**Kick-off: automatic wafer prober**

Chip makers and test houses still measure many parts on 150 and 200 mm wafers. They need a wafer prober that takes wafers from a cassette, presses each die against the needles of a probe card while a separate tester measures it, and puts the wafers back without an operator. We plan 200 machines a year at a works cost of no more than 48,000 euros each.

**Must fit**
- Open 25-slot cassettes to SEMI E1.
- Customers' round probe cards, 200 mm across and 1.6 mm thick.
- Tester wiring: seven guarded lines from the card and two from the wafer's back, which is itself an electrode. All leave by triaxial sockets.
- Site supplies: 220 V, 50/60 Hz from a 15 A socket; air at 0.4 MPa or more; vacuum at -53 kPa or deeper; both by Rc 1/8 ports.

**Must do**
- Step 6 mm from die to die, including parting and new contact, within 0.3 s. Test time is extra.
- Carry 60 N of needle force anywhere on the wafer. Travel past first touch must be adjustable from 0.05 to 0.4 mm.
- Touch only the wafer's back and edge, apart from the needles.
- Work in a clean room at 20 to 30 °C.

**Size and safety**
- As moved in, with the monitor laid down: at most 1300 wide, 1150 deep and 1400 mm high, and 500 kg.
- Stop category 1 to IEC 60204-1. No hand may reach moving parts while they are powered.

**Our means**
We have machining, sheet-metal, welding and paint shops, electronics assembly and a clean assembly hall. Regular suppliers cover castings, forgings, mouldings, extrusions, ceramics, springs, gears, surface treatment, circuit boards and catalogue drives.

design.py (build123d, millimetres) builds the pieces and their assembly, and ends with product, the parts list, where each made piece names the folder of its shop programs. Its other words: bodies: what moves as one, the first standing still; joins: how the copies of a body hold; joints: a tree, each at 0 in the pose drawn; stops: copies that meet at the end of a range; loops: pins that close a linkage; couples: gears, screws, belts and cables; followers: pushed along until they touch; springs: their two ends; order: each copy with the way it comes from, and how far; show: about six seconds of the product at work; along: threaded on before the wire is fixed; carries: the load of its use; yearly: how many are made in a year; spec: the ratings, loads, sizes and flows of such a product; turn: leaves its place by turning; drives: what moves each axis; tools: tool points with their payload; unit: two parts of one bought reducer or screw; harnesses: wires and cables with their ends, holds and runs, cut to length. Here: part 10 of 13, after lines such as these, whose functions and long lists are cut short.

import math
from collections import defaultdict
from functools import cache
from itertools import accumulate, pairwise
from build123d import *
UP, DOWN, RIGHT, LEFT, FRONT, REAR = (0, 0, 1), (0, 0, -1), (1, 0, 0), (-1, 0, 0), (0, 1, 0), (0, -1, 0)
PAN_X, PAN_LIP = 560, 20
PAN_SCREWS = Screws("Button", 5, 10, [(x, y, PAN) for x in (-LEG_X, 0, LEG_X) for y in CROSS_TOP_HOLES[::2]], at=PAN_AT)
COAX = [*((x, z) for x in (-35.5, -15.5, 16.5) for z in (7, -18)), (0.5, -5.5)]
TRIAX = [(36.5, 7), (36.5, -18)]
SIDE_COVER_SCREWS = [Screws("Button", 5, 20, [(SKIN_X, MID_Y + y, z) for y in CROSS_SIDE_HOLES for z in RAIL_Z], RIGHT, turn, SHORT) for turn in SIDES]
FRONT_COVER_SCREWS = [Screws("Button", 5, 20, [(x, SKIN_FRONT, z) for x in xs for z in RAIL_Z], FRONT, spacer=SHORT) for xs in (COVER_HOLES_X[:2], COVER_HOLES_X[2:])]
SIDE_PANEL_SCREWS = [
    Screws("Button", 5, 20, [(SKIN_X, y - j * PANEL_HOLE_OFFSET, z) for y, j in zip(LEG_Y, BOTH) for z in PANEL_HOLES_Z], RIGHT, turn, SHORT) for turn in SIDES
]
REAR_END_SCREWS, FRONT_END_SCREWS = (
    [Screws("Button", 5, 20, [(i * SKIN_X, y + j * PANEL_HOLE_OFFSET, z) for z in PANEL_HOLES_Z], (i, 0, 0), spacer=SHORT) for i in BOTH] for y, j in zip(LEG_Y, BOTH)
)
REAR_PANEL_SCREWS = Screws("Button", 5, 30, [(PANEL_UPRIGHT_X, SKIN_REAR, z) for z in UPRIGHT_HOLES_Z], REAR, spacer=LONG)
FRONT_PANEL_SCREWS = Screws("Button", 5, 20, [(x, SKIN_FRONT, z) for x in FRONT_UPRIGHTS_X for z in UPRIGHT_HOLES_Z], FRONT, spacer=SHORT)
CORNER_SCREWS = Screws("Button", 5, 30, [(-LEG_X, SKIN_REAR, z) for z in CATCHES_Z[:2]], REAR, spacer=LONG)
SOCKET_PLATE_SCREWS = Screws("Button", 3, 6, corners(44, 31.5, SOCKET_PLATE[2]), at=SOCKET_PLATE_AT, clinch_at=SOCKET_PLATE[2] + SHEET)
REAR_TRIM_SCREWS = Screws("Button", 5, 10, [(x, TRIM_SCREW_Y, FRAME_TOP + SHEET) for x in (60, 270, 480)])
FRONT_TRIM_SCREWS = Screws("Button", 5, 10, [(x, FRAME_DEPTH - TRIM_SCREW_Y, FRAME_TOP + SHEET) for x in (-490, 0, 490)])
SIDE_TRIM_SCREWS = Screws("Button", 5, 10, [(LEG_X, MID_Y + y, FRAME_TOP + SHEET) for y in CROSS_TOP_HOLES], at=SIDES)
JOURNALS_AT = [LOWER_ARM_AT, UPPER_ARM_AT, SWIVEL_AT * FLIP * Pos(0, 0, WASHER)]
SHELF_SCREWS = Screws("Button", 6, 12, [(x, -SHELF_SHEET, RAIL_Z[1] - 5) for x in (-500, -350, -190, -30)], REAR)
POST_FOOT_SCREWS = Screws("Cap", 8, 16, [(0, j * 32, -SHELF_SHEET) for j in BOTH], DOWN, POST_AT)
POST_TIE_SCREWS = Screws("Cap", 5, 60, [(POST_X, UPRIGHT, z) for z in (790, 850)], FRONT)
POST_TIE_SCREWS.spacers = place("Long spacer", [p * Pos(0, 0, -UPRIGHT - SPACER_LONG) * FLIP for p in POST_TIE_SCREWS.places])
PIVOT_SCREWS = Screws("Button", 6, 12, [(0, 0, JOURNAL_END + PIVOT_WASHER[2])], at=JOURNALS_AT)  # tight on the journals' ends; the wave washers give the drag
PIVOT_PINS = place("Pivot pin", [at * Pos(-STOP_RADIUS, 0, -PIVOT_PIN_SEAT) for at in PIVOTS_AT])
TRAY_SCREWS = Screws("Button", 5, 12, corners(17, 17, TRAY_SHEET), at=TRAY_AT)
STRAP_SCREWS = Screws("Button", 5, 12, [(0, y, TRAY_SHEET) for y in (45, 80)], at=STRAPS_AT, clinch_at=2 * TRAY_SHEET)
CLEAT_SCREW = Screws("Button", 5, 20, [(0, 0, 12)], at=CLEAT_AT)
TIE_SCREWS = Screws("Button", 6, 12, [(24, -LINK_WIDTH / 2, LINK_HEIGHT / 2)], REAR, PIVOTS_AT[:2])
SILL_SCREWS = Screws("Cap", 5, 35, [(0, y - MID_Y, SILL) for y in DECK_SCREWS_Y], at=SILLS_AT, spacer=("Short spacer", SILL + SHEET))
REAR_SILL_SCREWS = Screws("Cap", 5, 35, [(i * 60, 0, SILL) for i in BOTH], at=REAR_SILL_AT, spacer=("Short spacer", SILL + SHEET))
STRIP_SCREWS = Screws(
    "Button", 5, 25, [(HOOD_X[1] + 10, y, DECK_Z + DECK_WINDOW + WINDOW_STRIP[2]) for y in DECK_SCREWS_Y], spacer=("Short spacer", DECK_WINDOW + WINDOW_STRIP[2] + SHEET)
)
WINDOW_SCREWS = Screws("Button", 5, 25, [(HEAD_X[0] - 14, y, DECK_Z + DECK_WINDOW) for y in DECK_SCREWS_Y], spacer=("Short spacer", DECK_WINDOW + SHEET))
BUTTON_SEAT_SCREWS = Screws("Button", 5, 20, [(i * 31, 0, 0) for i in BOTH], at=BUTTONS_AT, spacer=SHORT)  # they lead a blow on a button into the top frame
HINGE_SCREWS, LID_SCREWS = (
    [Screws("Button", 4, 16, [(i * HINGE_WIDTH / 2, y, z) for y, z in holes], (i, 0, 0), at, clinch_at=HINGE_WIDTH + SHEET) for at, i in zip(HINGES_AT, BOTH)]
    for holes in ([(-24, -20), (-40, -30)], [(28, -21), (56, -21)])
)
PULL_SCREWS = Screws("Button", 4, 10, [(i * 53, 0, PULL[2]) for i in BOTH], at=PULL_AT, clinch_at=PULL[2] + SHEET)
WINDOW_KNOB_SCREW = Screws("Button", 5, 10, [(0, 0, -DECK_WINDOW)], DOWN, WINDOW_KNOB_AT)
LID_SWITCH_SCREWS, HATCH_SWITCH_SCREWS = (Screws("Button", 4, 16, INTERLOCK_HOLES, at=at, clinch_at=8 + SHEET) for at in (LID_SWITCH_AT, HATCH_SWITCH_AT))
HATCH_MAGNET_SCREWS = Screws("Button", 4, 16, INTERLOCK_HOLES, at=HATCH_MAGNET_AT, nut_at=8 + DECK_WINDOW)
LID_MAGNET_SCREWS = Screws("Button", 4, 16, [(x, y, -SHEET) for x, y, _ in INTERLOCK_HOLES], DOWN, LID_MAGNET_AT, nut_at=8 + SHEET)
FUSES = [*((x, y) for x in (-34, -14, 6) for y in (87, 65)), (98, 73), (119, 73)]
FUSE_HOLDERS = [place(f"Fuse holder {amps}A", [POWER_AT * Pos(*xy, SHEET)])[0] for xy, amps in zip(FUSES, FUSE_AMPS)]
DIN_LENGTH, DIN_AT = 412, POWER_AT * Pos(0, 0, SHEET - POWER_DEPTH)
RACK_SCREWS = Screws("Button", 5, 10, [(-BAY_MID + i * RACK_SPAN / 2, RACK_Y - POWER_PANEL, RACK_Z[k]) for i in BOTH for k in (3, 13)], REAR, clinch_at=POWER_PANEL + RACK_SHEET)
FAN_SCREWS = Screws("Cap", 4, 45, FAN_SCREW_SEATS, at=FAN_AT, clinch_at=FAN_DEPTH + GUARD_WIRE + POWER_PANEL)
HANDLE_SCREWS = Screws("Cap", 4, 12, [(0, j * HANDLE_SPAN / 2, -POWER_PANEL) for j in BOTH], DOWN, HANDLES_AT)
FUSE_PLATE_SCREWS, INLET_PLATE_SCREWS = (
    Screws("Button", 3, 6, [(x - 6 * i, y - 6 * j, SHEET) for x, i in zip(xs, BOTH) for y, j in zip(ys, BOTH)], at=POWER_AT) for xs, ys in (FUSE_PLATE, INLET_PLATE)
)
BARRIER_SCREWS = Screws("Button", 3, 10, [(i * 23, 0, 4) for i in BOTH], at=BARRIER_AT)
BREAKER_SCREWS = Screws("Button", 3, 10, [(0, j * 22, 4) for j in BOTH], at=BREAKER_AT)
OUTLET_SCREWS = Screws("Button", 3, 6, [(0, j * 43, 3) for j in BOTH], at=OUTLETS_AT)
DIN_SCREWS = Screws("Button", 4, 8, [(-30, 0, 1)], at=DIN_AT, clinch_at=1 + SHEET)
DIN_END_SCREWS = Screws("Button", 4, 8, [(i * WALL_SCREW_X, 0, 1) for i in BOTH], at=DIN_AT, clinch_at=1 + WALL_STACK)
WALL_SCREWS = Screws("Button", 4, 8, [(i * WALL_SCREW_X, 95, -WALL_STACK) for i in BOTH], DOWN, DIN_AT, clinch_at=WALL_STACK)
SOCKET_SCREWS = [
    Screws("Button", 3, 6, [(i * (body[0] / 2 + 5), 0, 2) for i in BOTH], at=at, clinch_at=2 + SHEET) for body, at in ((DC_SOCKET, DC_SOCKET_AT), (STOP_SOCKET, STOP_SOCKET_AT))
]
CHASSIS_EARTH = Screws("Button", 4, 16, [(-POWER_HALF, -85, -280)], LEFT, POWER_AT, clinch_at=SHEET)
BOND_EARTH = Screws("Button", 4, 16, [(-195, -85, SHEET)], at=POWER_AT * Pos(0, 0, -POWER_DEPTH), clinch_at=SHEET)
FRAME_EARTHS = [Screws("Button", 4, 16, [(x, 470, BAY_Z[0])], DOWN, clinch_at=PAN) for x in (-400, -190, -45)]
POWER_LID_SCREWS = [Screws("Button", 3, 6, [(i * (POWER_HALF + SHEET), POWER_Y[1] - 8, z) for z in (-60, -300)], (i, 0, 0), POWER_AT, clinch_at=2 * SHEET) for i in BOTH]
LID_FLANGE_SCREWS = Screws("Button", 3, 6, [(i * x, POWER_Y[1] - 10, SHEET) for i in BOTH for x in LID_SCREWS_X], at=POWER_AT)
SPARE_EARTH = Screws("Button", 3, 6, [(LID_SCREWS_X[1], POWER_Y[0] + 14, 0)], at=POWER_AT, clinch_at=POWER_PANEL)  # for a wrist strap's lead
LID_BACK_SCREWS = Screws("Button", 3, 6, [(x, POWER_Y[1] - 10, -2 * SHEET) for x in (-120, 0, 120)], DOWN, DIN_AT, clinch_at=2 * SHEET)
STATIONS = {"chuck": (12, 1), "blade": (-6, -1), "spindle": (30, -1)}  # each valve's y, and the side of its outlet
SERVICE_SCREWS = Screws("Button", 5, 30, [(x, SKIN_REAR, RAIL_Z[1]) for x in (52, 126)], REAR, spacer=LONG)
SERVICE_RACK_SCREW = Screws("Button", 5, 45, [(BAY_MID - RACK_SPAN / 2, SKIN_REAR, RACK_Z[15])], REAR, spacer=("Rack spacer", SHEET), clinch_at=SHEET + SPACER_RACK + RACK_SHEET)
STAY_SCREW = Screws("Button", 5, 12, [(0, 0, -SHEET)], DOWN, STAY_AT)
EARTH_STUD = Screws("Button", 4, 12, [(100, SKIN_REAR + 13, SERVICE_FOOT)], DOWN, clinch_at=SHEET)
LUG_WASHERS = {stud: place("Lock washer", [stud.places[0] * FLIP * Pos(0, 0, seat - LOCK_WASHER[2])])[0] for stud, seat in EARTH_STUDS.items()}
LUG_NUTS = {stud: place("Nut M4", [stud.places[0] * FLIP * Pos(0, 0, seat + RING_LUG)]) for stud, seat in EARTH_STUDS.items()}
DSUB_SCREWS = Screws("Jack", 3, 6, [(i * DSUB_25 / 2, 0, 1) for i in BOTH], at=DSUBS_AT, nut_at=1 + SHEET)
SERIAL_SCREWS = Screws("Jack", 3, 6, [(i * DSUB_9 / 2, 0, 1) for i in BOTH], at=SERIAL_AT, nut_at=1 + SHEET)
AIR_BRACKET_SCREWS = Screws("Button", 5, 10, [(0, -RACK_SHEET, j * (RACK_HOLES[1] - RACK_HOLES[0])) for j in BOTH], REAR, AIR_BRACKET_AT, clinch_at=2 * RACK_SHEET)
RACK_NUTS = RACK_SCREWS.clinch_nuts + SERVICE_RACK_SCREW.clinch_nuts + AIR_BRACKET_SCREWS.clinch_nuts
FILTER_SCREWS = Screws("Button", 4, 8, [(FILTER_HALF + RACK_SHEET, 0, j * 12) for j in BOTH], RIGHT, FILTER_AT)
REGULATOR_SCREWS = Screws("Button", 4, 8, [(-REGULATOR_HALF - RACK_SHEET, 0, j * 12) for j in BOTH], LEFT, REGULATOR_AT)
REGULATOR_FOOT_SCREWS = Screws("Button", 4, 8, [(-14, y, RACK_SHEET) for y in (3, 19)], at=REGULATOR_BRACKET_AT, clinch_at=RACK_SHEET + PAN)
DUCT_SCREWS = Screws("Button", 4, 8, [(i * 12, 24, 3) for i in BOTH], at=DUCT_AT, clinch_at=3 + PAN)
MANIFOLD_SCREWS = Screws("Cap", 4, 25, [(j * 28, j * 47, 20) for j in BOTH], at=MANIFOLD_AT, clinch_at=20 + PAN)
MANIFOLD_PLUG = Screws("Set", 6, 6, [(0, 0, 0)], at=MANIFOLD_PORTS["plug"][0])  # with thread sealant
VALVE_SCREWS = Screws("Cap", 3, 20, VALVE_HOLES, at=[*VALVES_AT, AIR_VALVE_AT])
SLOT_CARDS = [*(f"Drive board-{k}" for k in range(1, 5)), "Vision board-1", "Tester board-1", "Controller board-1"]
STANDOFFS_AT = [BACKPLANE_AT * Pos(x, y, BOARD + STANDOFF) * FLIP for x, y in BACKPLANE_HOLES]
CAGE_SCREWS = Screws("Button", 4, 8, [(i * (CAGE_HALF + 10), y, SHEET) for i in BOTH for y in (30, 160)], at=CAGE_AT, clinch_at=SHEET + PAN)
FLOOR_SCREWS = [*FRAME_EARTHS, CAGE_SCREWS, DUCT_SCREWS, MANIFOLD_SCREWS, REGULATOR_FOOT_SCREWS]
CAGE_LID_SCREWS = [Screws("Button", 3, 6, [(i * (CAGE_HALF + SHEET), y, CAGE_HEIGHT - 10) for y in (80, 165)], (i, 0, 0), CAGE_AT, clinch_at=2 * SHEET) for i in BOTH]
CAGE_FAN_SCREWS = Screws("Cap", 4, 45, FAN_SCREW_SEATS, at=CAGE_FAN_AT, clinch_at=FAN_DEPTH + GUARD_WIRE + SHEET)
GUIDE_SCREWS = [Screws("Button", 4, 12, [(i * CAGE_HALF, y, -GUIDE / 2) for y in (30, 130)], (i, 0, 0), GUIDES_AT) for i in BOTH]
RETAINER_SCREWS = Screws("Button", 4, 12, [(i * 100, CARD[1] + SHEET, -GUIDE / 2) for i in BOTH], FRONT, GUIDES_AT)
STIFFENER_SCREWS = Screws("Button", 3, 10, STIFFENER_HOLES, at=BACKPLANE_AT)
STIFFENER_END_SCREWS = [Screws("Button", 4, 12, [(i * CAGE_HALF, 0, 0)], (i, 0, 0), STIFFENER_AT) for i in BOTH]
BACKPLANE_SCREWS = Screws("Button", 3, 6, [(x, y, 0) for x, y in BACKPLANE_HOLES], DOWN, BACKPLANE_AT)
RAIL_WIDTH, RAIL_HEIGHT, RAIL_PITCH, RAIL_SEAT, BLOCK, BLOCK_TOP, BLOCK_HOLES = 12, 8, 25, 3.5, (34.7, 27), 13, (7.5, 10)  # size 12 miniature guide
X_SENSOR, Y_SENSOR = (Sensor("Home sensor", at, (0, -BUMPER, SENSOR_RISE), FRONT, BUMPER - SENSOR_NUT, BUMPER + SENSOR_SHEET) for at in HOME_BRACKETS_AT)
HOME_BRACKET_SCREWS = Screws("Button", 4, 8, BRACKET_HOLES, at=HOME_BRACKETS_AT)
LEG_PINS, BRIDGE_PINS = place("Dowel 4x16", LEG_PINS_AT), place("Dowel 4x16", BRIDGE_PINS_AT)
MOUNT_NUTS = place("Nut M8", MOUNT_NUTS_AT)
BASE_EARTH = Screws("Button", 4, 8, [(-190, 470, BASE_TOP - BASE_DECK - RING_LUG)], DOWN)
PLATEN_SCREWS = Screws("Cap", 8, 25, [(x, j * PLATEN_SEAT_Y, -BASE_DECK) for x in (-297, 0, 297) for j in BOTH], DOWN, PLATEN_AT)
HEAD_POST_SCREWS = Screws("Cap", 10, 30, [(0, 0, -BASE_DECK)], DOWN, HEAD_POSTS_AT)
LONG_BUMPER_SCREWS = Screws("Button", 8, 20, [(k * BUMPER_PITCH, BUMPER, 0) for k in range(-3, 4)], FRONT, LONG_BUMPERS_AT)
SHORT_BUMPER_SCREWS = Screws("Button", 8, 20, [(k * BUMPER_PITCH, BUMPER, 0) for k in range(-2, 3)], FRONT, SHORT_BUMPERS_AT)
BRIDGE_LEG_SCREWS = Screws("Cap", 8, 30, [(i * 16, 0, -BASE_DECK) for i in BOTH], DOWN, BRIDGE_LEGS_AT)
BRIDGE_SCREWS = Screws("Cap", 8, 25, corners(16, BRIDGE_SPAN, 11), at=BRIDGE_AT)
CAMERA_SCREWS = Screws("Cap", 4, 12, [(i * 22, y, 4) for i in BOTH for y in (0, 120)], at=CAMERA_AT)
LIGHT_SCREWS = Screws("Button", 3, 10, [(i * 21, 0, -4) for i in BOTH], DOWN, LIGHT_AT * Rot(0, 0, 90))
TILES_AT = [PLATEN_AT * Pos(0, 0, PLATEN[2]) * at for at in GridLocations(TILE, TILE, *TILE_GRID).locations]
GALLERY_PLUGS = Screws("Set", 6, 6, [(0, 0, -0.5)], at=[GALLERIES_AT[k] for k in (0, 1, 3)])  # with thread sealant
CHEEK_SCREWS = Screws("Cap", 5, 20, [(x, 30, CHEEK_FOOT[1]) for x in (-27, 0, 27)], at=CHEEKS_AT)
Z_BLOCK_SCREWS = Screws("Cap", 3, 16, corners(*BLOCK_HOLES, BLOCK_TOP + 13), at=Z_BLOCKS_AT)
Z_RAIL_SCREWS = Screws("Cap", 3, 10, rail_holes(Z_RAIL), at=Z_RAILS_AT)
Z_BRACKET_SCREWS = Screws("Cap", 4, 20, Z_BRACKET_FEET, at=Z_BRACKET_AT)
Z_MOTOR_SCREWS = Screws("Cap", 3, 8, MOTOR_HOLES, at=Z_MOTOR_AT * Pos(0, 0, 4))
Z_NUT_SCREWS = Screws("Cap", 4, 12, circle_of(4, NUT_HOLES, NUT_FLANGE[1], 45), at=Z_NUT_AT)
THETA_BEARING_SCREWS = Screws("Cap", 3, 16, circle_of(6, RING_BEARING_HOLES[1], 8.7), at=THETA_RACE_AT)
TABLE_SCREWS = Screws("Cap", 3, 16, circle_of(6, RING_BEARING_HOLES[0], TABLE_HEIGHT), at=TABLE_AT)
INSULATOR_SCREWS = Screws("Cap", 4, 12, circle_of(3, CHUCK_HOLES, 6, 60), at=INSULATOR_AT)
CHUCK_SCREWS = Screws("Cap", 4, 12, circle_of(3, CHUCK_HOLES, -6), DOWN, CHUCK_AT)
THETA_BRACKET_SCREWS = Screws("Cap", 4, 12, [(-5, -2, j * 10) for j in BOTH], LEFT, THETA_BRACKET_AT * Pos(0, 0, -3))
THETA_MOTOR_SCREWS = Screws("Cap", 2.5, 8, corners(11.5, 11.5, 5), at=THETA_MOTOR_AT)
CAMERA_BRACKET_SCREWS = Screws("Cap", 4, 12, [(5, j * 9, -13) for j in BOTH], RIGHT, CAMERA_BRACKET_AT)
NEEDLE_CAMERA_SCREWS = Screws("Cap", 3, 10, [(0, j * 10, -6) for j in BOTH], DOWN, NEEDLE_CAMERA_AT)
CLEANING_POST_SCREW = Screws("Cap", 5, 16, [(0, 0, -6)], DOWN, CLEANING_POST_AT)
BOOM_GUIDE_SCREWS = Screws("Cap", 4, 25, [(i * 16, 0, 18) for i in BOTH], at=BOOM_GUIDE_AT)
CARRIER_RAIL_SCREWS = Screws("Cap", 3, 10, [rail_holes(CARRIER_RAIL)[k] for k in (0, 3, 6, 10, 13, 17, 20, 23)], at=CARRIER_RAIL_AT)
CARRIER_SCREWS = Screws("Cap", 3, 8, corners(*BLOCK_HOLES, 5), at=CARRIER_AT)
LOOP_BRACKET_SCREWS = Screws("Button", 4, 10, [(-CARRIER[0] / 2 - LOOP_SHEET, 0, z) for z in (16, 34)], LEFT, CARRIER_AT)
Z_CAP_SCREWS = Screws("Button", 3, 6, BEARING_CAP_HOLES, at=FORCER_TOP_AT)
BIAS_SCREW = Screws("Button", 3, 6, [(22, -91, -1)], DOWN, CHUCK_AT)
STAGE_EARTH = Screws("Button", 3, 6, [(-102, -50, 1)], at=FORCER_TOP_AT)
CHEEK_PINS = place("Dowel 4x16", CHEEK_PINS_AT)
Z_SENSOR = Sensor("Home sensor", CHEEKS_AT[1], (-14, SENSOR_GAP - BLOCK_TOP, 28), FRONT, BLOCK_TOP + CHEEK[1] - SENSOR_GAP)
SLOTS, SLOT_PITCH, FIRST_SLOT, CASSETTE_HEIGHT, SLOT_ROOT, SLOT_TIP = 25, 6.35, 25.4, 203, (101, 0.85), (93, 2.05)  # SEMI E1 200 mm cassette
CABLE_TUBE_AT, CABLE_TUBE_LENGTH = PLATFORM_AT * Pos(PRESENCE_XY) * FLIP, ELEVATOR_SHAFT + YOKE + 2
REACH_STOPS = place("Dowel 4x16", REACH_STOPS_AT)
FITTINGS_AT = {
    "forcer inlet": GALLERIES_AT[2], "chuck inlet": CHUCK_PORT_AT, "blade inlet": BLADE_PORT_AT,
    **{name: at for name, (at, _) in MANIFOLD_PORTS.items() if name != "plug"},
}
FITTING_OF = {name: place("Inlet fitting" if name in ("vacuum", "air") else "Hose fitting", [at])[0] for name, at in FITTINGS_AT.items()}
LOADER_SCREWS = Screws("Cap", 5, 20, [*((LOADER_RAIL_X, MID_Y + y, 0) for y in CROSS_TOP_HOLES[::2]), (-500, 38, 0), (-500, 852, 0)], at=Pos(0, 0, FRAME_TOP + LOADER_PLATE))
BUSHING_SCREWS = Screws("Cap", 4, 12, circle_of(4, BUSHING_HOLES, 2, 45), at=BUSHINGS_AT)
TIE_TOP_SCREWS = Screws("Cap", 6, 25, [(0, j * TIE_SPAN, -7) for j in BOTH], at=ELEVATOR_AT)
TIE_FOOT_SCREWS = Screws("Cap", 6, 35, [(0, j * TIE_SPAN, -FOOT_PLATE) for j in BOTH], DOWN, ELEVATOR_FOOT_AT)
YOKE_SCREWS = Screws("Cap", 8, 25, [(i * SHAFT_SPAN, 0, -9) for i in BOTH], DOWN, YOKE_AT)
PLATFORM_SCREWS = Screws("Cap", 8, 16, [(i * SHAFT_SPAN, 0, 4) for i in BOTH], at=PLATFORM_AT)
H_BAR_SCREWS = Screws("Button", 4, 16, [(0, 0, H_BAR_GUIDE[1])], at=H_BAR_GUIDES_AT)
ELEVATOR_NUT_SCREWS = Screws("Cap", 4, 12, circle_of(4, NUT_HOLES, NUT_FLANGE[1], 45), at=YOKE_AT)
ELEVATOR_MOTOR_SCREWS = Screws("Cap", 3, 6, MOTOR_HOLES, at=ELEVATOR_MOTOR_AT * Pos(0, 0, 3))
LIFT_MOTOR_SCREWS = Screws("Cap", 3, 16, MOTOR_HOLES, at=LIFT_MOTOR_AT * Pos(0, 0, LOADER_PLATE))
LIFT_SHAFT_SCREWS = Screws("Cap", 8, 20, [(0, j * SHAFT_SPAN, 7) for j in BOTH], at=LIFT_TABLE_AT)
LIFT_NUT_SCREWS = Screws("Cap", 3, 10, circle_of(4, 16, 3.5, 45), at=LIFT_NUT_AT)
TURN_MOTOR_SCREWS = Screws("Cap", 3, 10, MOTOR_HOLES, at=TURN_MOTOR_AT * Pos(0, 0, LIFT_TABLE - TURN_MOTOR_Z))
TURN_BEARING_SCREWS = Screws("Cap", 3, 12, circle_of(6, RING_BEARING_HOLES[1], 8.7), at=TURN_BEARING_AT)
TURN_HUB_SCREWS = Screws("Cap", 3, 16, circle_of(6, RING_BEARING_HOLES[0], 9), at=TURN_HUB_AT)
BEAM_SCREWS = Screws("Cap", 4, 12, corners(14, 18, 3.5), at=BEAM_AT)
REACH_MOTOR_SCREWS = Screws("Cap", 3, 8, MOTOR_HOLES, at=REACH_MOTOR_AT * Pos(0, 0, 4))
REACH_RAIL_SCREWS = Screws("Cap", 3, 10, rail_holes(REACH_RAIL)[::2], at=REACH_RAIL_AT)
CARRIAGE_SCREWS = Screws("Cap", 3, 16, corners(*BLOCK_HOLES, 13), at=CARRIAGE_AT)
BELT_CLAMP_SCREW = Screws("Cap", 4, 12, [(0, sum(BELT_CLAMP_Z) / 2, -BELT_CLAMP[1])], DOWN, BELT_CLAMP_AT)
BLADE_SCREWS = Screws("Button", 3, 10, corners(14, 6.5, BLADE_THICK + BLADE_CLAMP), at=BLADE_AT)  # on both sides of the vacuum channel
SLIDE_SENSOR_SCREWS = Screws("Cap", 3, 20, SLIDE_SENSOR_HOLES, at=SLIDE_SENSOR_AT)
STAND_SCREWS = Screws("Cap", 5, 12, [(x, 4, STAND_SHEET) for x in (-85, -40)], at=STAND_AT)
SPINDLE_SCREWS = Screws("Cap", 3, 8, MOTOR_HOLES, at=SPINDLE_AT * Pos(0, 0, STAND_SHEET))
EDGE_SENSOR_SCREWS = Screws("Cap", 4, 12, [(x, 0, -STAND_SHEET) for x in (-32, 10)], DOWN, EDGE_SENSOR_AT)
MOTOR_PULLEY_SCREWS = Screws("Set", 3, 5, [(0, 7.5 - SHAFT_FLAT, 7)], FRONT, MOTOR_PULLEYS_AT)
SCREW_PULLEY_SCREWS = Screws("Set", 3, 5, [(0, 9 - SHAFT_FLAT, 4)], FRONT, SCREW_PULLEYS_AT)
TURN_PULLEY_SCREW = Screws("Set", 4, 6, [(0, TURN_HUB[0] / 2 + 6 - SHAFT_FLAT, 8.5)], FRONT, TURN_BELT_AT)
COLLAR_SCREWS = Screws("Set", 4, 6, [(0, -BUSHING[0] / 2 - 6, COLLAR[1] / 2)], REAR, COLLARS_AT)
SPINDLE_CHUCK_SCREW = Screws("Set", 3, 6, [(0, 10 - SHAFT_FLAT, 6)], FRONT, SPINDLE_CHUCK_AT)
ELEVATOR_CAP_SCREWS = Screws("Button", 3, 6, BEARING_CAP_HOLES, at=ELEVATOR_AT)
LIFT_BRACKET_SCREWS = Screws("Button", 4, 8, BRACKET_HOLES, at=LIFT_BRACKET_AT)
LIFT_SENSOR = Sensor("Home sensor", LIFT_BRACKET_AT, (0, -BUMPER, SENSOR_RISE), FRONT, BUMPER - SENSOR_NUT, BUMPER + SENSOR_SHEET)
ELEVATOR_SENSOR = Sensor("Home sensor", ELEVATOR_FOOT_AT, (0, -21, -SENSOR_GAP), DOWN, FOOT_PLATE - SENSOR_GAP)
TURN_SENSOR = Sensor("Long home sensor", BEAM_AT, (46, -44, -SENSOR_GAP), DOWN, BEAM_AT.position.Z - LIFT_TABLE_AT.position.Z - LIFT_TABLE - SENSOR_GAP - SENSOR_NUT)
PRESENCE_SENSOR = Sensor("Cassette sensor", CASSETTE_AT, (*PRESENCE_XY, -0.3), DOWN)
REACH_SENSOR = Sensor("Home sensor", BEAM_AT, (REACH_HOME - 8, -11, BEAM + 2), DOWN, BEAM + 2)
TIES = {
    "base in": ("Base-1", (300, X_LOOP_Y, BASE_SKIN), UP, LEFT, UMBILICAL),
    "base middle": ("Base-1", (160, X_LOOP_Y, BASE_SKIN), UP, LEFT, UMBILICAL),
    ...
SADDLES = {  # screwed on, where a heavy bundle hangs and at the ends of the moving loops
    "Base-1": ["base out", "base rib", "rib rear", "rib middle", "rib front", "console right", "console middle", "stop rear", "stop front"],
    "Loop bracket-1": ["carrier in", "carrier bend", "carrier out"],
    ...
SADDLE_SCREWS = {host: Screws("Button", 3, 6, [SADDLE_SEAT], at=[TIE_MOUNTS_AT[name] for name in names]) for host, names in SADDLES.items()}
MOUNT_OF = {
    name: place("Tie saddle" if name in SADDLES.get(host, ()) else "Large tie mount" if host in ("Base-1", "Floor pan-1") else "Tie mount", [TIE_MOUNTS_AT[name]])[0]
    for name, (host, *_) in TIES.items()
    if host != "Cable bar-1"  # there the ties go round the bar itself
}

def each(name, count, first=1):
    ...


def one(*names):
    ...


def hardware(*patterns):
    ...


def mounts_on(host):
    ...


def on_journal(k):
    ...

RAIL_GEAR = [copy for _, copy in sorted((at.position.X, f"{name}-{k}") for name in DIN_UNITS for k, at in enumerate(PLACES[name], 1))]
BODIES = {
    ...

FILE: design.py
    "forcer": [
        *one("Forcer", "Boom guide", "Boom bushing", "Z motor bracket", "Stepper", "Screw belt", "Bearing cap"), FITTING_OF["forcer inlet"], *CHEEK_PINS, *Z_SENSOR.copies,
        *each("Motor core", 8), *each("Coil former", 8), *each("Motor coil", 8), *each("Coil lead", 4),
        *each("Motor magnet", 4), *each("Motor potting", 4), *each("Motor socket", 4), *each("Air orifice", 4),
        *each("Z cheek", 2), *each("Z block", 4), *each("Bearing outer ring", 2), *mounts_on("Forcer-1"),
        *hardware(GALLERY_PLUGS, CHEEK_SCREWS, Z_BLOCK_SCREWS, Z_BRACKET_SCREWS, Z_MOTOR_SCREWS, BOOM_GUIDE_SCREWS, Z_CAP_SCREWS, STAGE_EARTH),
    ],
    "z screw": [*one("Z screw", "Screw pulley", "Bearing nut"), *each("Bearing inner ring", 2), SCREW_PULLEY_SCREWS.copies[0]],
    "z motor": [*one("Stepper shaft", "Motor pulley"), MOTOR_PULLEY_SCREWS.copies[0]],
    "ram": [
        *one("Z ram", "Z nut", "Roller outer ring", "Theta bracket", "Theta motor", "Camera bracket", "Needle camera", "Cleaning post", "Cleaning pad"), *each("Z rail", 2), *each("Z stop pin", 2),
        *hardware(Z_RAIL_SCREWS, Z_NUT_SCREWS, THETA_BEARING_SCREWS, THETA_BRACKET_SCREWS, THETA_MOTOR_SCREWS, CAMERA_BRACKET_SCREWS, NEEDLE_CAMERA_SCREWS, CLEANING_POST_SCREW),
    ],
    "theta rod": one("Theta rod", "Theta fork", "Ball plunger"),
    "chuck": [*one("Theta table", "Roller inner ring", "Theta pin", "Plunger bush", "Chuck insulator", "Chuck"), *each("Chuck shim", 3), FITTING_OF["chuck inlet"], *hardware(TABLE_SCREWS, INSULATOR_SCREWS, CHUCK_SCREWS, BIAS_SCREW)],
    "pins": ["Pin ring-1", *each("Lift pin", 3), *each("Plunger", 2)],
    "wafer": ["Wafer-1"],
    "elevator": [
        *one("Cassette platform", "Elevator yoke", "Elevator nut", "Cassette sensor", "Cable tube", "Tube gland", "Cassette"), *each("Elevator shaft", 2),
        *each("Cassette guide", 4), *each("Wafer", SLOTS, 2), *hardware(YOKE_SCREWS, PLATFORM_SCREWS, ELEVATOR_NUT_SCREWS, H_BAR_SCREWS),
    ],
    "elevator screw": ["Elevator screw-1", "Screw pulley-2", "Bearing nut-2", *each("Bearing inner ring", 4, 3), SCREW_PULLEY_SCREWS.copies[1]],
    "elevator motor": ["Elevator motor shaft-1", "Motor pulley-4", MOTOR_PULLEY_SCREWS.copies[3]],
    "lift table": [
        *one("Lift table", "Lift nut", "Turn belt"), "Stepper-2", "Roller outer ring-2", *each("Lift shaft", 2), *each("Stop collar", 2), *TURN_SENSOR.copies,
        *hardware(LIFT_SHAFT_SCREWS, LIFT_NUT_SCREWS, TURN_MOTOR_SCREWS, TURN_BEARING_SCREWS, COLLAR_SCREWS),
    ],
    "lift screw": ["Lift screw-1"],
    "turn motor": ["Stepper shaft-2", "Motor pulley-2", MOTOR_PULLEY_SCREWS.copies[1]],
    "beam": [
        *one("Arm beam", "Turn hub", "Turn pulley", "Reach rail", "Reach belt", "Idler stud"), "Roller inner ring-2", "Stepper-3", *REACH_STOPS, *mounts_on("Arm beam-1"),
        *hardware(TURN_HUB_SCREWS, TURN_PULLEY_SCREW, BEAM_SCREWS, REACH_MOTOR_SCREWS, REACH_RAIL_SCREWS), *REACH_SENSOR.copies,
    ],
    "reach motor": ["Stepper shaft-3", "Motor pulley-3", MOTOR_PULLEY_SCREWS.copies[2]],
    "idler": ["Idler pulley-1"],
    "blade": [*one("Arm carriage", "Belt clamp", "Reach block", "Wafer blade", "Blade seal", "Blade clamp"), FITTING_OF["blade inlet"], *hardware(CARRIAGE_SCREWS, BELT_CLAMP_SCREW, BLADE_SCREWS)],
    "spindle": [*one("Spindle shaft", "Spindle chuck"), *hardware(SPINDLE_CHUCK_SCREW)],
    "fan": ["Fan rotor-1"],
    "cage fan": ["Fan rotor-2"],
    "lid": [*one("Hood lid", "Lid magnet", "Lid pull", "Reflector"), *each("Hinge leaf", 2), *hardware(*LID_SCREWS, LID_MAGNET_SCREWS, PULL_SCREWS)],
    "hatch": [*one("Deck hatch", "Window knob", "Tower pole", "Tower base", "Smoked lens", "Green lens"), "Lid magnet-2", *hardware(WINDOW_KNOB_SCREW, HATCH_MAGNET_SCREWS)],
    "lower arm": [*one("Lower arm", "Pivot bush"), "Friction washer-2", PIVOT_PINS[1], *on_journal(2), TIE_SCREWS.copies[0]],
    "upper arm": [*one("Upper arm", "Cable cleat", "Arm knob"), *each("Pivot bush", 3, 2), "Friction washer-3", PIVOT_PINS[2], TIE_SCREWS.copies[1], *hardware(CLEAT_SCREW)],
    "trays": [*one("Swivel", "Monitor tray", "Keyboard tray", "Keyboard"), *each("Tray strap", 2), *on_journal(3), *hardware(TRAY_SCREWS, STRAP_SCREWS)],
}

CLINCHED = {  # each sheet and the patterns whose spacers or nuts are pressed into it
    "Side cover-1": SIDE_COVER_SCREWS[:1], "Side cover-2": SIDE_COVER_SCREWS[1:],
    "Front cover-1": FRONT_COVER_SCREWS[:1], "Front cover-2": FRONT_COVER_SCREWS[1:],
    "Side panel-1": SIDE_PANEL_SCREWS[:1], "Side panel-2": SIDE_PANEL_SCREWS[1:],
    "Rear panel-1": [*REAR_END_SCREWS, REAR_PANEL_SCREWS, POST_TIE_SCREWS, SOCKET_PLATE_SCREWS], "Front panel-1": [*FRONT_END_SCREWS, FRONT_PANEL_SCREWS],
    "Corner cover-1": [CORNER_SCREWS], "Service panel-1": [SERVICE_SCREWS, SERVICE_RACK_SCREW, EARTH_STUD],
    "Loader deck-1": [SILL_SCREWS, REAR_SILL_SCREWS, LID_SWITCH_SCREWS], "Bridge deck-1": [STRIP_SCREWS, WINDOW_SCREWS, BUTTON_SEAT_SCREWS, HATCH_SWITCH_SCREWS],
    "Hood shell-1": HINGE_SCREWS, "Hood lid-1": [*LID_SCREWS, PULL_SCREWS],
    "Floor pan-1": FLOOR_SCREWS, "Power panel-1": [FAN_SCREWS, SPARE_EARTH],
    "Power chassis-1": [DIN_SCREWS, DIN_END_SCREWS, WALL_SCREWS, LID_BACK_SCREWS, CHASSIS_EARTH, BOND_EARTH, *POWER_LID_SCREWS, *SOCKET_SCREWS],
    "Card cage-1": CAGE_LID_SCREWS, "Cage lid-1": [CAGE_FAN_SCREWS],
}


def joined(how, host, *others):
    return [[other, host, how] for other in others]


JOINS = [
    # MIG welds of the frame and the post
    *(join for k in range(1, 5) for join in joined("weld", f"Leg-{k}", f"Foot plate-{k}", f"Leg cap-{k}")),
    *joined("weld", "Leg-1", "Rear bottom rail-1", "Rear top rail-1", "Cross rail-1", "Cross rail-4", "Rack rail-1"),
    *joined("weld", "Leg-2", "Rear bottom rail-1", "Rear top rail-1", "Cross rail-3", "Cross rail-6", "Rack rail-4"),
    *joined("weld", "Leg-3", "Front bottom rail-1", "Front top rail-1", "Cross rail-3", "Cross rail-6"),
    *joined("weld", "Leg-4", "Front bottom rail-1", "Front top rail-1", "Cross rail-1", "Cross rail-4"),
    *joined("weld", "Centre post-1", "Rear bottom rail-1", "Rear top rail-1", "Rack rail-2", "Rack rail-3"),
    *joined("weld", "Centre post-2", "Front bottom rail-1", "Front top rail-1"),
    *joined("weld", "Cross rail-2", "Rear bottom rail-1", "Front bottom rail-1"),
    *joined("weld", "Cross rail-5", "Rear top rail-1", "Front top rail-1"),
    *joined("weld", "Rear top rail-1", "Panel upright-1", "Post upright-1", "Panel stay-1"),
    *joined("weld", "Front top rail-1", *each("Panel upright", 3, 2)),
    *joined("weld", "Cable bar-1", "Cross rail-5", "Cross rail-6"),
    *joined("weld", "Post-1", "Post foot-1", "Post cap-1"),
    # TIG seams
    *joined("weld", "Hood shell-1", "Hood back-1"),
    *joined("weld", "Rear panel-1", "Step end-1"),
    # Spot welds
    *joined("weld", "Power panel-1", "Power chassis-1"),
    *joined("weld", "Shelf-1", "Shelf stiffener-1"),
    *joined("weld", "Keyboard tray-1", *each("Tray strap", 2)),
    *(join for sheet, patterns in CLINCHED.items() for pattern in patterns for join in joined("press", sheet, *(pattern.spacers or pattern.clinch_nuts))),
    *([nut, f"Tray strap-{k}", "press"] for nut, k in zip(STRAP_SCREWS.clinch_nuts, (1, 1, 2, 2))),
    *([nut, f"Rack rail-{k}", "press"] for nut, k in zip(RACK_NUTS, (1, 1, 2, 2, 3, 4, 4))),
    *joined("press", "Post foot-1", "Cable bush-1"),
    *joined("press", "Card cage-1", *each("Standoff", len(STANDOFFS_AT))),
    *([pin, host, "press"] for pin, host in zip(PIVOT_PINS, one("Post cap", "Lower arm", "Upper arm"))),
    *([journal, host, "press"] for journal, host in zip(each("Pivot journal", 3), one("Post cap", "Lower arm", "Swivel"))),
    *([bush, host, "press"] for bush, host in zip(each("Pivot bush", 3), one("Lower arm", "Upper arm", "Upper arm"))),
    *joined("press", "Forcer-1", *each("Air orifice", 4), *each("Bearing outer ring", 2), *CHEEK_PINS),
    *joined("press", "Valve manifold-1", *each("Vacuum restrictor", len(STATIONS))),
    *joined("press", "Base-1", *LEG_PINS),
    *([pin, leg, "press"] for pin, leg in zip(BRIDGE_PINS, each("Bridge leg", 2))),
    *joined("press", "Loader plate-1", "Bearing outer ring-3"),
    *joined("press", "Elevator screw-1", "Bearing inner ring-4"),
    *joined("press", "Card holder-1", *each("Card pin", 2)),
    *joined("press", "Z ram-1", *each("Z stop pin", 2)),
    *joined("press", "Theta table-1", "Theta pin-1", "Plunger bush-1"),
    *joined("press", "Pin ring-1", *each("Lift pin", 3), *each("Plunger", 2)),
    *joined("press", "Umbilical carrier-1", "Umbilical boom-1"),
    *joined("press", "Boom guide-1", "Boom bushing-1"),
    *joined("press", "Arm beam-1", *REACH_STOPS),
    *joined("clamp", "DIN rail-1", *RAIL_GEAR),
    *([f"{name} contacts-1", f"{name} button-1", "clamp"] for name in ("Stop", "Start")),
    *joined("glue", "Platen-1", *each("Platen tile", len(TILES_AT))),
    *joined("glue", "Forcer-1", *each("Motor core", 8), *each("Motor potting", 4), *each("Motor socket", 4)),
    *([f"Motor socket-{k}", f"Motor coil-{2 * k}", "solder"] for k in range(1, 5)),
    *(join for k in range(1, 5) for join in joined("solder", f"Coil lead-{k}", f"Motor coil-{2 * k - 1}", f"Motor socket-{k}")),
    *(join for k in range(1, 9) for join in joined("glue", f"Coil former-{k}", f"Motor coil-{k}", f"Motor core-{k}")),
    *([f"Motor magnet-{(k + 1) // 2}", f"Motor core-{k}", "glue"] for k in range(1, 9)),
    *joined("solder", "Backplane-1", *each("Card socket", len(SLOT_CARDS))),
    *([f"Card plug-{k}", card, "solder"] for k, card in enumerate(SLOT_CARDS, 1)),
    *joined("glue", "Probe card-1", "Needle ring-1", "Card stiffener-1"),
    *joined("glue", "Wafer blade-1", "Blade seal-1"),
    *joined("glue", "Cleaning post-1", "Cleaning pad-1"),
    *joined("glue", "Rear panel-1", "Rating label-1"),
    *joined("glue", "Hood lid-1", "Reflector-1"),
    *([mount, TIES[name][0], "glue"] for name, mount in MOUNT_OF.items() if name not in SADDLES.get(TIES[name][0], ())),
    *joined("rests", "Power lid-1", "Mains plug-1"),
    *joined("rests", "Keyboard tray-1", "Keyboard-1"),
    *joined("rests", "Head plate-1", "Monitor-1"),
    *joined("rests", "Deck window-1", "Monitor-1"),
    *joined("rests", "Deck hatch-1", "Tower base-1", "Green lens-1"),
    *joined("rests", "Cassette platform-1", "Cassette-1"),
    *joined("rests", "Cassette-1", *each("Wafer", SLOTS, 2)),
]


# Order of assembly


def put(copies, way=UP, travel=60):
    return {"put": [copies] if isinstance(copies, str) else list(copies), "from": list(way), "travel": travel}


def laid(copies, how):
    return {"put": [copies] if isinstance(copies, str) else copies, "in_place": how}


def outward(at, sign=1):
    return tuple(round(sign * v, 6) + 0 for v in Plane(at).z_dir)


def by_way(copies, places, sign, travel):
    rows = defaultdict(list)
    for copy, at in zip(copies, places):
        rows[outward(at, sign)].append(copy)
    return [put(row, way, travel) for way, row in rows.items()]


def fasten(*patterns, only=slice(None)):
    steps = []
    for pattern in patterns:
        steps += by_way(pattern.copies[only], pattern.places[only], 1, pattern.length + 2) + by_way(pattern.nuts, pattern.places, -1, 10)
    return steps


def fasten_one(pattern, k):
    return fasten(pattern, only=slice(k, k + 1))


def fasten_by(pattern, k, *moves):
    """A screw that is brought to the mouth of its hole round a corner."""
    return {"put": [pattern.copies[k]], "path": [list(Vector(outward(pattern.places[k])) * (pattern.length + 2)), *map(list, moves)]}


def from_above(copies, way, travel=20):
    """Lowered into a box that is open on top, and then put in place."""
    return {"put": copies, "path": [list(Vector(way) * travel), [0, 0, 300]]}


def bench(name, first, steps, way=UP, travel=100):
    """Builds a group aside, starting from its first copies, and brings it in."""
    return [{"group": name, "steps": [{"put": [first] if isinstance(first, str) else first}, *steps]}, put("@" + name, way, travel)]


def clinch(sheet):
    steps = []
    for pattern in CLINCHED[sheet]:
        steps += by_way(pattern.spacers or pattern.clinch_nuts, pattern.places, 1 if pattern is POST_TIE_SCREWS else -1, 5)
    return steps


def hang(sheet, way, steps=(), travel=80):
    return bench(sheet.lower(), sheet, [*clinch(sheet), *steps], way, travel)


def stick(host):
    return [put(MOUNT_OF[name], tie[2], 20) for name, tie in TIES.items() if tie[0] == host] + (fasten(SADDLE_SCREWS[host]) if host in SADDLES else [])


def fit(sensor):
    """Of two nuts, the first goes on over the face."""
    ahead = sensor.nuts[:1] if len(sensor.nuts) > 1 or sensor is TURN_SENSOR else []
    return [put(sensor.copy, outward(sensor.at), sensor.length), *(put(nut, outward(sensor.at, -1 if nut in ahead else 1), 36) for nut in sensor.nuts)]


def plumb(*ports):
    return [put(FITTING_OF[name], outward(FITTINGS_AT[name]), 30) for name in ports]


def lug_washers(*studs):
    return [put(LUG_WASHERS[stud], outward(stud.places[0], -1), 14) for stud in studs]


def lug_nuts(*studs):
    return [put(LUG_NUTS[stud], outward(stud.places[0], -1), 12) for stud in studs]


def bearing(k):
    return [f"Bearing outer ring-{k}", f"Bearing inner ring-{k}"]


def close_pivot(k):
    way = outward(JOURNALS_AT[k - 1])
    return [put(f"Wave washer-{k}", way), put(f"Pivot washer-{k}", way), *fasten_one(PIVOT_SCREWS, k - 1)]


def motor_unit(k):
    """Two wound cores are bonded to their magnet, and go into their pocket as one."""

    def winding(core):
        return [laid(f"Coil former-{core}", "wound"), laid(f"Motor coil-{core}", "wound")]

    outer = bench(f"phase {2 * k}", f"Motor core-{2 * k}", winding(2 * k), UP, 30)
    return bench(f"motor unit {k}", f"Motor core-{2 * k - 1}", [*winding(2 * k - 1), put(f"Motor magnet-{k}"), *outer, put(f"Coil lead-{k}")], DOWN, 30)


FRAME_ORDER = [
    {"put": ["Rear bottom rail-1"]}, put("Centre post-1"), put("Rear top rail-1"), put("Leg-1", LEFT), put("Leg-2", RIGHT),
    put([*each("Rack rail", 4), "Panel stay-1"], REAR), put(RACK_NUTS, FRONT, 10), put(each("Cross rail", 6), FRONT),
    put(["Front bottom rail-1", "Front top rail-1"], FRONT), put(["Centre post-2", "Leg-3", "Leg-4"], FRONT),
    put([*each("Foot plate", 4), "Cable bar-1"], DOWN), put([*each("Leg cap", 4), *each("Panel upright", 3), "Post upright-1"]),
    *(step for k in range(1, 5) for step in bench(f"foot {k}", f"Levelling foot-{k}", [put(f"Foot nut-{k}", UP, 70)], DOWN, 60)),
    *hang("Floor pan-1", UP)[:1], {"put": ["@floor pan-1"], "path": [[0, 0, PAN_LIP + 5], [1200, 0, 0]]}, *fasten(PAN_SCREWS),
    *stick("Floor pan-1"), *stick("Cross rail-5"),
]

BAY_ORDER = [
    *bench("card cage", "Card cage-1", [
        *clinch("Card cage-1"), put(each("Standoff", len(STANDOFFS_AT)), REAR, 15), *bench("backplane", "Backplane-1", [put(each("Card socket", len(SLOT_CARDS)), FRONT)], FRONT, 260), *fasten(BACKPLANE_SCREWS),
        put(["Backplane rail-1", *each("Card guide", 2)], FRONT, 260), *fasten(*STIFFENER_END_SCREWS, STIFFENER_SCREWS, *GUIDE_SCREWS),
        *(step for k, card in enumerate(SLOT_CARDS, 1) for step in bench(f"card {k}", card, [put(f"Card plug-{k}", RIGHT)], FRONT, 240)),
        put(each("Card retainer", 2), FRONT), *fasten(RETAINER_SCREWS),
        *hang("Cage lid-1", UP, [put(["Fan frame-2", "Fan rotor-2"]), put("Fan guard-2"), *fasten(CAGE_FAN_SCREWS)]), *fasten(*CAGE_LID_SCREWS), *stick("Card cage-1"),
    ])[:1],
    {"put": ["@card cage"], "path": [[0, 0, 10], [0, 600, 0]]}, *fasten(CAGE_SCREWS),

    *bench("valves", "Valve manifold-1", [
        put(each("Vacuum restrictor", len(STATIONS))), *fasten(MANIFOLD_PLUG), *plumb("vacuum", "gauge", "air", "bearing", *STATIONS),
        put(["Pressure switch-1", *each("Vacuum switch", len(STATIONS))]), put(["Air valve-1", *each("Solenoid valve", len(STATIONS))]), *fasten(VALVE_SCREWS),
    ]),
    *fasten(MANIFOLD_SCREWS),
    *bench("filter", one("Filter body", "Filter plug", "Filter bonnet", "Filter bowl"), [
        put("Gauge tee-1", LEFT), put(one("Air gauge", "Air dial"), REAR), put("Air bracket-1", RIGHT), *fasten(FILTER_SCREWS),
    ], REAR, 150),
    *bench("regulator", one("Bearing regulator", "Regulator knob"), [
        put(["Air gauge-2", "Air dial-2"], REAR), put("Regulator bracket-1", LEFT), *fasten(REGULATOR_SCREWS),
    ], UP, 150),
    *fasten(AIR_BRACKET_SCREWS, REGULATOR_FOOT_SCREWS), put("Wire duct-1", UP, 500), *fasten(DUCT_SCREWS),
    *bench("power module", "Power chassis-1", [
        *clinch("Power chassis-1"), *fasten(WALL_SCREWS), *hang("Power panel-1", REAR), put(each("Rack handle", 2), REAR), *fasten(HANDLE_SCREWS, SPARE_EARTH),
        put(one("Fuse plate", "Inlet plate", "Outlet strip"), REAR), *fasten(FUSE_PLATE_SCREWS, INLET_PLATE_SCREWS, OUTLET_SCREWS),
        put([*FUSE_HOLDERS, *one("Barrier strip", "Cord gland")], REAR), put(one("Breaker", "Breaker rocker"), REAR), put(["Gland nut-1", *each("Fuse holder nut", len(FUSES))], FRONT),
        *fasten(BARRIER_SCREWS, BREAKER_SCREWS), put(one("Fan frame", "Fan rotor"), REAR), put("Fan guard-1", REAR), *fasten(FAN_SCREWS),
        *stick("Power chassis-1")[:5], *bench("rail gear", "DIN rail-1", [put(unit, RIGHT, DIN_LENGTH + 20) for unit in RAIL_GEAR])[:1], from_above(["@rail gear"], REAR, 10),
        *(fasten_by(pattern, k, (0, -10, 0), (0, 0, 200)) for pattern in (DIN_END_SCREWS, DIN_SCREWS) for k in range(len(pattern.copies))),
        *(from_above(step["put"], step["from"]) for step in stick("Power chassis-1")[5:]), put(one("DC socket", "Stop socket"), RIGHT), *fasten(*SOCKET_SCREWS),
        from_above(BOND_EARTH.copies, REAR, 100), *lug_washers(BOND_EARTH), *lug_nuts(BOND_EARTH),
        put(CHASSIS_EARTH.copies, LEFT), *(from_above(copies, RIGHT) for copies in ([LUG_WASHERS[CHASSIS_EARTH]], LUG_NUTS[CHASSIS_EARTH])),
        put("Power lid-1"), *fasten(*POWER_LID_SCREWS, LID_FLANGE_SCREWS, LID_BACK_SCREWS), *stick("Power lid-1"), put("Mains plug-1"),
    ], REAR, 400),
    *fasten(RACK_SCREWS, *FRAME_EARTHS), *lug_washers(*FRAME_EARTHS), *lug_nuts(FRAME_EARTHS[0]),
    *hang("Service panel-1", REAR, [
        put([*each("Tester plug", 3), *each("Bus socket", 2), "Serial socket-1", *one("Air bulkhead", "Vacuum bulkhead")], REAR), put(one("Vacuum gauge", "Vacuum dial"), REAR),
        put([*each("Bulkhead nut", 2), "Gauge nut-1"], FRONT), *fasten(DSUB_SCREWS, SERIAL_SCREWS, EARTH_STUD), *lug_washers(EARTH_STUD),
    ]),
    *fasten(SERVICE_RACK_SCREW, STAY_SCREW, SERVICE_SCREWS), *lug_nuts(EARTH_STUD, FRAME_EARTHS[2]),
    put("Rear trim-1", REAR), put("Front trim-1", FRONT), put("Side trim-1", RIGHT), put("Side trim-2", LEFT), *fasten(REAR_TRIM_SCREWS, FRONT_TRIM_SCREWS, SIDE_TRIM_SCREWS),
]

RAM_ORDER = [
    put("Z stop pin-1", FRONT), put("Z stop pin-2", REAR), put(one("Z screw", "Z nut"), DOWN, 170), *fasten(Z_NUT_SCREWS),
    put(one("Roller outer ring", "Roller inner ring")), *fasten(THETA_BEARING_SCREWS),
    put("Z rail-1", FRONT), put("Z rail-2", REAR), *fasten(Z_RAIL_SCREWS), put(["Z block-1", "Z block-3"], UP, 120), put(["Z block-2", "Z block-4"], UP, 80),
    *bench("theta drive", "Theta bracket-1", [put(one("Theta motor", "Theta rod"), REAR), *fasten(THETA_MOTOR_SCREWS)], LEFT), *fasten(THETA_BRACKET_SCREWS),
    put("Theta fork-1", FRONT), put("Ball plunger-1", FRONT, 12),
    *bench("theta table", "Theta table-1", [
        put(one("Theta pin", "Plunger bush"), DOWN), *bench("pins", "Pin ring-1", [put(each("Lift pin", 3))]), put(each("Pin spring", 2), DOWN), put(each("Plunger", 2), DOWN),
    ]),
    *fasten(TABLE_SCREWS),
    put(each("Chuck shim", 3)), put("Chuck insulator-1"), *fasten(INSULATOR_SCREWS), put("Chuck-1"), *fasten(CHUCK_SCREWS, BIAS_SCREW), *plumb("chuck inlet"),
    put("Camera bracket-1", RIGHT), *fasten(CAMERA_BRACKET_SCREWS), put("Needle camera-1", UP, 80), *fasten(NEEDLE_CAMERA_SCREWS),
    put("Cleaning post-1"), *fasten(CLEANING_POST_SCREW), put("Cleaning pad-1"),
    put("Z cheek-1", FRONT), put("Z cheek-2", REAR), *fasten(Z_BLOCK_SCREWS),
]

STAGE_ORDER = [
    *stick("Forcer-1"),
    *(step for k in range(1, 5) for step in motor_unit(k)),
    put(each("Motor socket", 4)), laid(each("Motor potting", 4), "poured"), put(each("Air orifice", 4), DOWN),
    *fasten(GALLERY_PLUGS), *plumb("forcer inlet"), put(bearing(1)), put(bearing(2)), put(["Bearing cap-1", *CHEEK_PINS]),
    *bench("boom guide", "Boom guide-1", [put("Boom bushing-1", FRONT)]), *fasten(BOOM_GUIDE_SCREWS, Z_CAP_SCREWS, STAGE_EARTH),
    *bench("z drive", "Z motor bracket-1", [
        put(one("Stepper", "Stepper shaft")), *fasten(Z_MOTOR_SCREWS), put("Motor pulley-1", DOWN), *fasten_one(MOTOR_PULLEY_SCREWS, 0),
    ])[:1],
    # The endless belt goes over both pulleys before the screw comes down through its own; the motor is then drawn back to tighten it
    put("Screw pulley-1"), laid("Screw belt-1", "wound"), {"put": ["@z drive"], "path": [[-25, 0, 0], [0, 0, 100]]}, *fasten(Z_BRACKET_SCREWS),
    *bench("ram", "Z ram-1", RAM_ORDER, UP, 150), *fasten(CHEEK_SCREWS), *fit(Z_SENSOR), put("Bearing nut-1", DOWN), *fasten_one(SCREW_PULLEY_SCREWS, 0),
]

BASE_ORDER = [
    put(each("Rubber mount", 4)),
    *bench("base", "Base-1", [
        *bench("platen", "Platen-1", [put(tile, UP, 10) for tile in each("Platen tile", len(TILES_AT))]),
        *fasten(PLATEN_SCREWS), put(each("Long bumper", 2)), put(each("Short bumper", 2)), *fasten(LONG_BUMPER_SCREWS, SHORT_BUMPER_SCREWS),
        *stick("Base-1"), put("Carrier rail-1"), *fasten(CARRIER_RAIL_SCREWS), put("Carrier block-1", RIGHT, 200),
        *bench("stage", "Forcer-1", STAGE_ORDER),
        *bench("carrier", "Umbilical carrier-1", [put("Umbilical boom-1", FRONT)], REAR, 400), *fasten(CARRIER_SCREWS),
        put("Loop bracket-1", LEFT), *fasten(LOOP_BRACKET_SCREWS), *stick("Loop bracket-1"),
        put(LEG_PINS), put([*each("Head post", 4), *each("Bridge leg", 2)]), *fasten(HEAD_POST_SCREWS, BRIDGE_LEG_SCREWS), put(BRIDGE_PINS),
        put(each("Sensor bracket", 2)), *fasten(HOME_BRACKET_SCREWS), *fit(X_SENSOR), *fit(Y_SENSOR),
        *bench("bridge", "Bridge-1", [put(one("Alignment camera", "Height sensor")), put("Ring light-1", DOWN), *fasten(CAMERA_SCREWS, LIGHT_SCREWS)]),
        *fasten(BRIDGE_SCREWS), *stick("Bridge leg-2"), *stick("Bridge-1"),
    ], UP, 400),
    put(MOUNT_NUTS, UP, 15), fasten_by(BASE_EARTH, 0, (0, 0, -100), (0, 600, 0)), *lug_nuts(FRAME_EARTHS[1]),
]

ARM_ORDER = [
    put(["Stepper-2", "Stepper shaft-2"], DOWN), *fasten(TURN_MOTOR_SCREWS), put("Motor pulley-2"), *fasten_one(MOTOR_PULLEY_SCREWS, 1),
    put(["Roller outer ring-2", "Roller inner ring-2"]), *fasten(TURN_BEARING_SCREWS),
    put("Turn hub-1"), *fasten(TURN_HUB_SCREWS), put("Turn pulley-1"), *fasten(TURN_PULLEY_SCREW), laid("Turn belt-1", "wound"), *fit(TURN_SENSOR),
    put(each("Lift shaft", 2), DOWN), *fasten(LIFT_SHAFT_SCREWS), put("Stop collar-1", DOWN, 150), *fasten_one(COLLAR_SCREWS, 0),
    *bench("beam", "Arm beam-1", [
        *stick("Arm beam-1"), put(REACH_STOPS), put(["Stepper-3", "Stepper shaft-3"], DOWN), *fasten(REACH_MOTOR_SCREWS), put("Motor pulley-3"), *fasten_one(MOTOR_PULLEY_SCREWS, 2),
        put(one("Idler stud", "Idler pulley")), *fit(REACH_SENSOR),
    ]),
    *fasten(BEAM_SCREWS), put(one("Reach rail", "Reach block")), *fasten(REACH_RAIL_SCREWS, only=slice(1, None)),
    {**fasten_one(REACH_RAIL_SCREWS, 0)[0], "aside": {"Reach block-1": [RAIL_PITCH, 0, 0]}}, laid("Reach belt-1", "wound"),
    put("Arm carriage-1"), *fasten(CARRIAGE_SCREWS), put("Belt clamp-1"), *fasten(BELT_CLAMP_SCREW), *plumb("blade inlet"),
    *bench("blade", "Wafer blade-1", [put("Blade seal-1", DOWN)]), put("Blade clamp-1"), *fasten(BLADE_SCREWS),
]

LOADER_ORDER = [
    *bench("loader", "Loader plate-1", [
        *stick("Loader plate-1"), put(each("Ball bushing", 2), DOWN), put(each("Ball bushing", 4, 3)), *fasten(BUSHING_SCREWS),
        put(bearing(3)), put("Bearing cap-2"), put("Sensor bracket-3", DOWN), *fasten(ELEVATOR_CAP_SCREWS, LIFT_BRACKET_SCREWS), *fit(LIFT_SENSOR),
        put(one("Elevator motor", "Elevator motor shaft"), DOWN), *fasten(ELEVATOR_MOTOR_SCREWS), put("Motor pulley-4"), *fasten_one(MOTOR_PULLEY_SCREWS, 3),
        *bench("yoke", "Elevator yoke-1", [
            put(one("Elevator screw", "Elevator nut"), UP, 330), *fasten(ELEVATOR_NUT_SCREWS), put(each("Elevator shaft", 2)), *fasten(YOKE_SCREWS),
        ], DOWN, 420),
        put("Screw pulley-2"), *fasten_one(SCREW_PULLEY_SCREWS, 1), put("Bearing nut-2"), put(each("Tie rod", 2), DOWN, 400), *fasten(TIE_TOP_SCREWS),
        put(bearing(4), DOWN), put("Elevator foot-1", DOWN), *fasten(TIE_FOOT_SCREWS), *fit(ELEVATOR_SENSOR), laid("Screw belt-2", "wound"),
        put("Protrusion sensor-1"), *fasten(SLIDE_SENSOR_SCREWS),
        put("Cassette platform-1"), *fasten(PLATFORM_SCREWS), put(each("Cassette guide", 4)), *fasten(H_BAR_SCREWS),
        *fit(PRESENCE_SENSOR), put("Cable tube-1", DOWN, CABLE_TUBE_LENGTH + 10), put("Tube gland-1", DOWN),
        put(one("Lift motor", "Lift screw", "Lift nut"), DOWN, 200), *fasten(LIFT_MOTOR_SCREWS),
        *bench("arm", "Lift table-1", ARM_ORDER, UP, 220), *(fasten_by(LIFT_NUT_SCREWS, k, (0, 12 * j, 0), (-200, 0, 0)) for k, j in enumerate((-1, -1, 1, 1))),
        put("Stop collar-2", DOWN), *fasten_one(COLLAR_SCREWS, 1),
        *bench("prealigner", "Prealigner stand-1", [
            put(one("Spindle motor", "Spindle shaft"), DOWN), *fasten(SPINDLE_SCREWS), put(one("Spindle chuck", "Edge sensor")), *fasten(SPINDLE_CHUCK_SCREW, EDGE_SENSOR_SCREWS),
        ]),
        *fasten(STAND_SCREWS),
    ], UP, 750),
    *fasten(LOADER_SCREWS), put("Wafer-1"),
]

SKIN_ORDER = [
    *bench("shelf", "Shelf-1", [put("Shelf stiffener-1", DOWN)], REAR), *(fasten_by(SHELF_SCREWS, k, (0, -80, 0), (0, 0, -500)) for k in range(4)),
    *hang("Rear panel-1", REAR, [
        put("Step end-1"), *stick("Rear panel-1"), put("Rating label-1", REAR),
        *bench("sockets", "Socket plate-1", [
            put([*each(f"Coax {part}", len(COAX)), *each(f"Triax {part}", len(TRIAX))], way) for part, way in (("socket", REAR), ("nut", FRONT))
        ], REAR),
        *fasten(SOCKET_PLATE_SCREWS),
    ]),
    *fasten(*REAR_END_SCREWS, REAR_PANEL_SCREWS),
    *bench("post", "Post-1", [
        put("Post foot-1", DOWN), put("Post cap-1"), put([PIVOT_PINS[0], "Pivot journal-1"]), *({"put": [copy], "path": [[0, 0, -20], [0, -60, 0]]} for copy in mounts_on("Post cap-1")),
    ], REAR, 150),
    *fasten(POST_FOOT_SCREWS, POST_TIE_SCREWS), put("Cable bush-1", DOWN, 20),
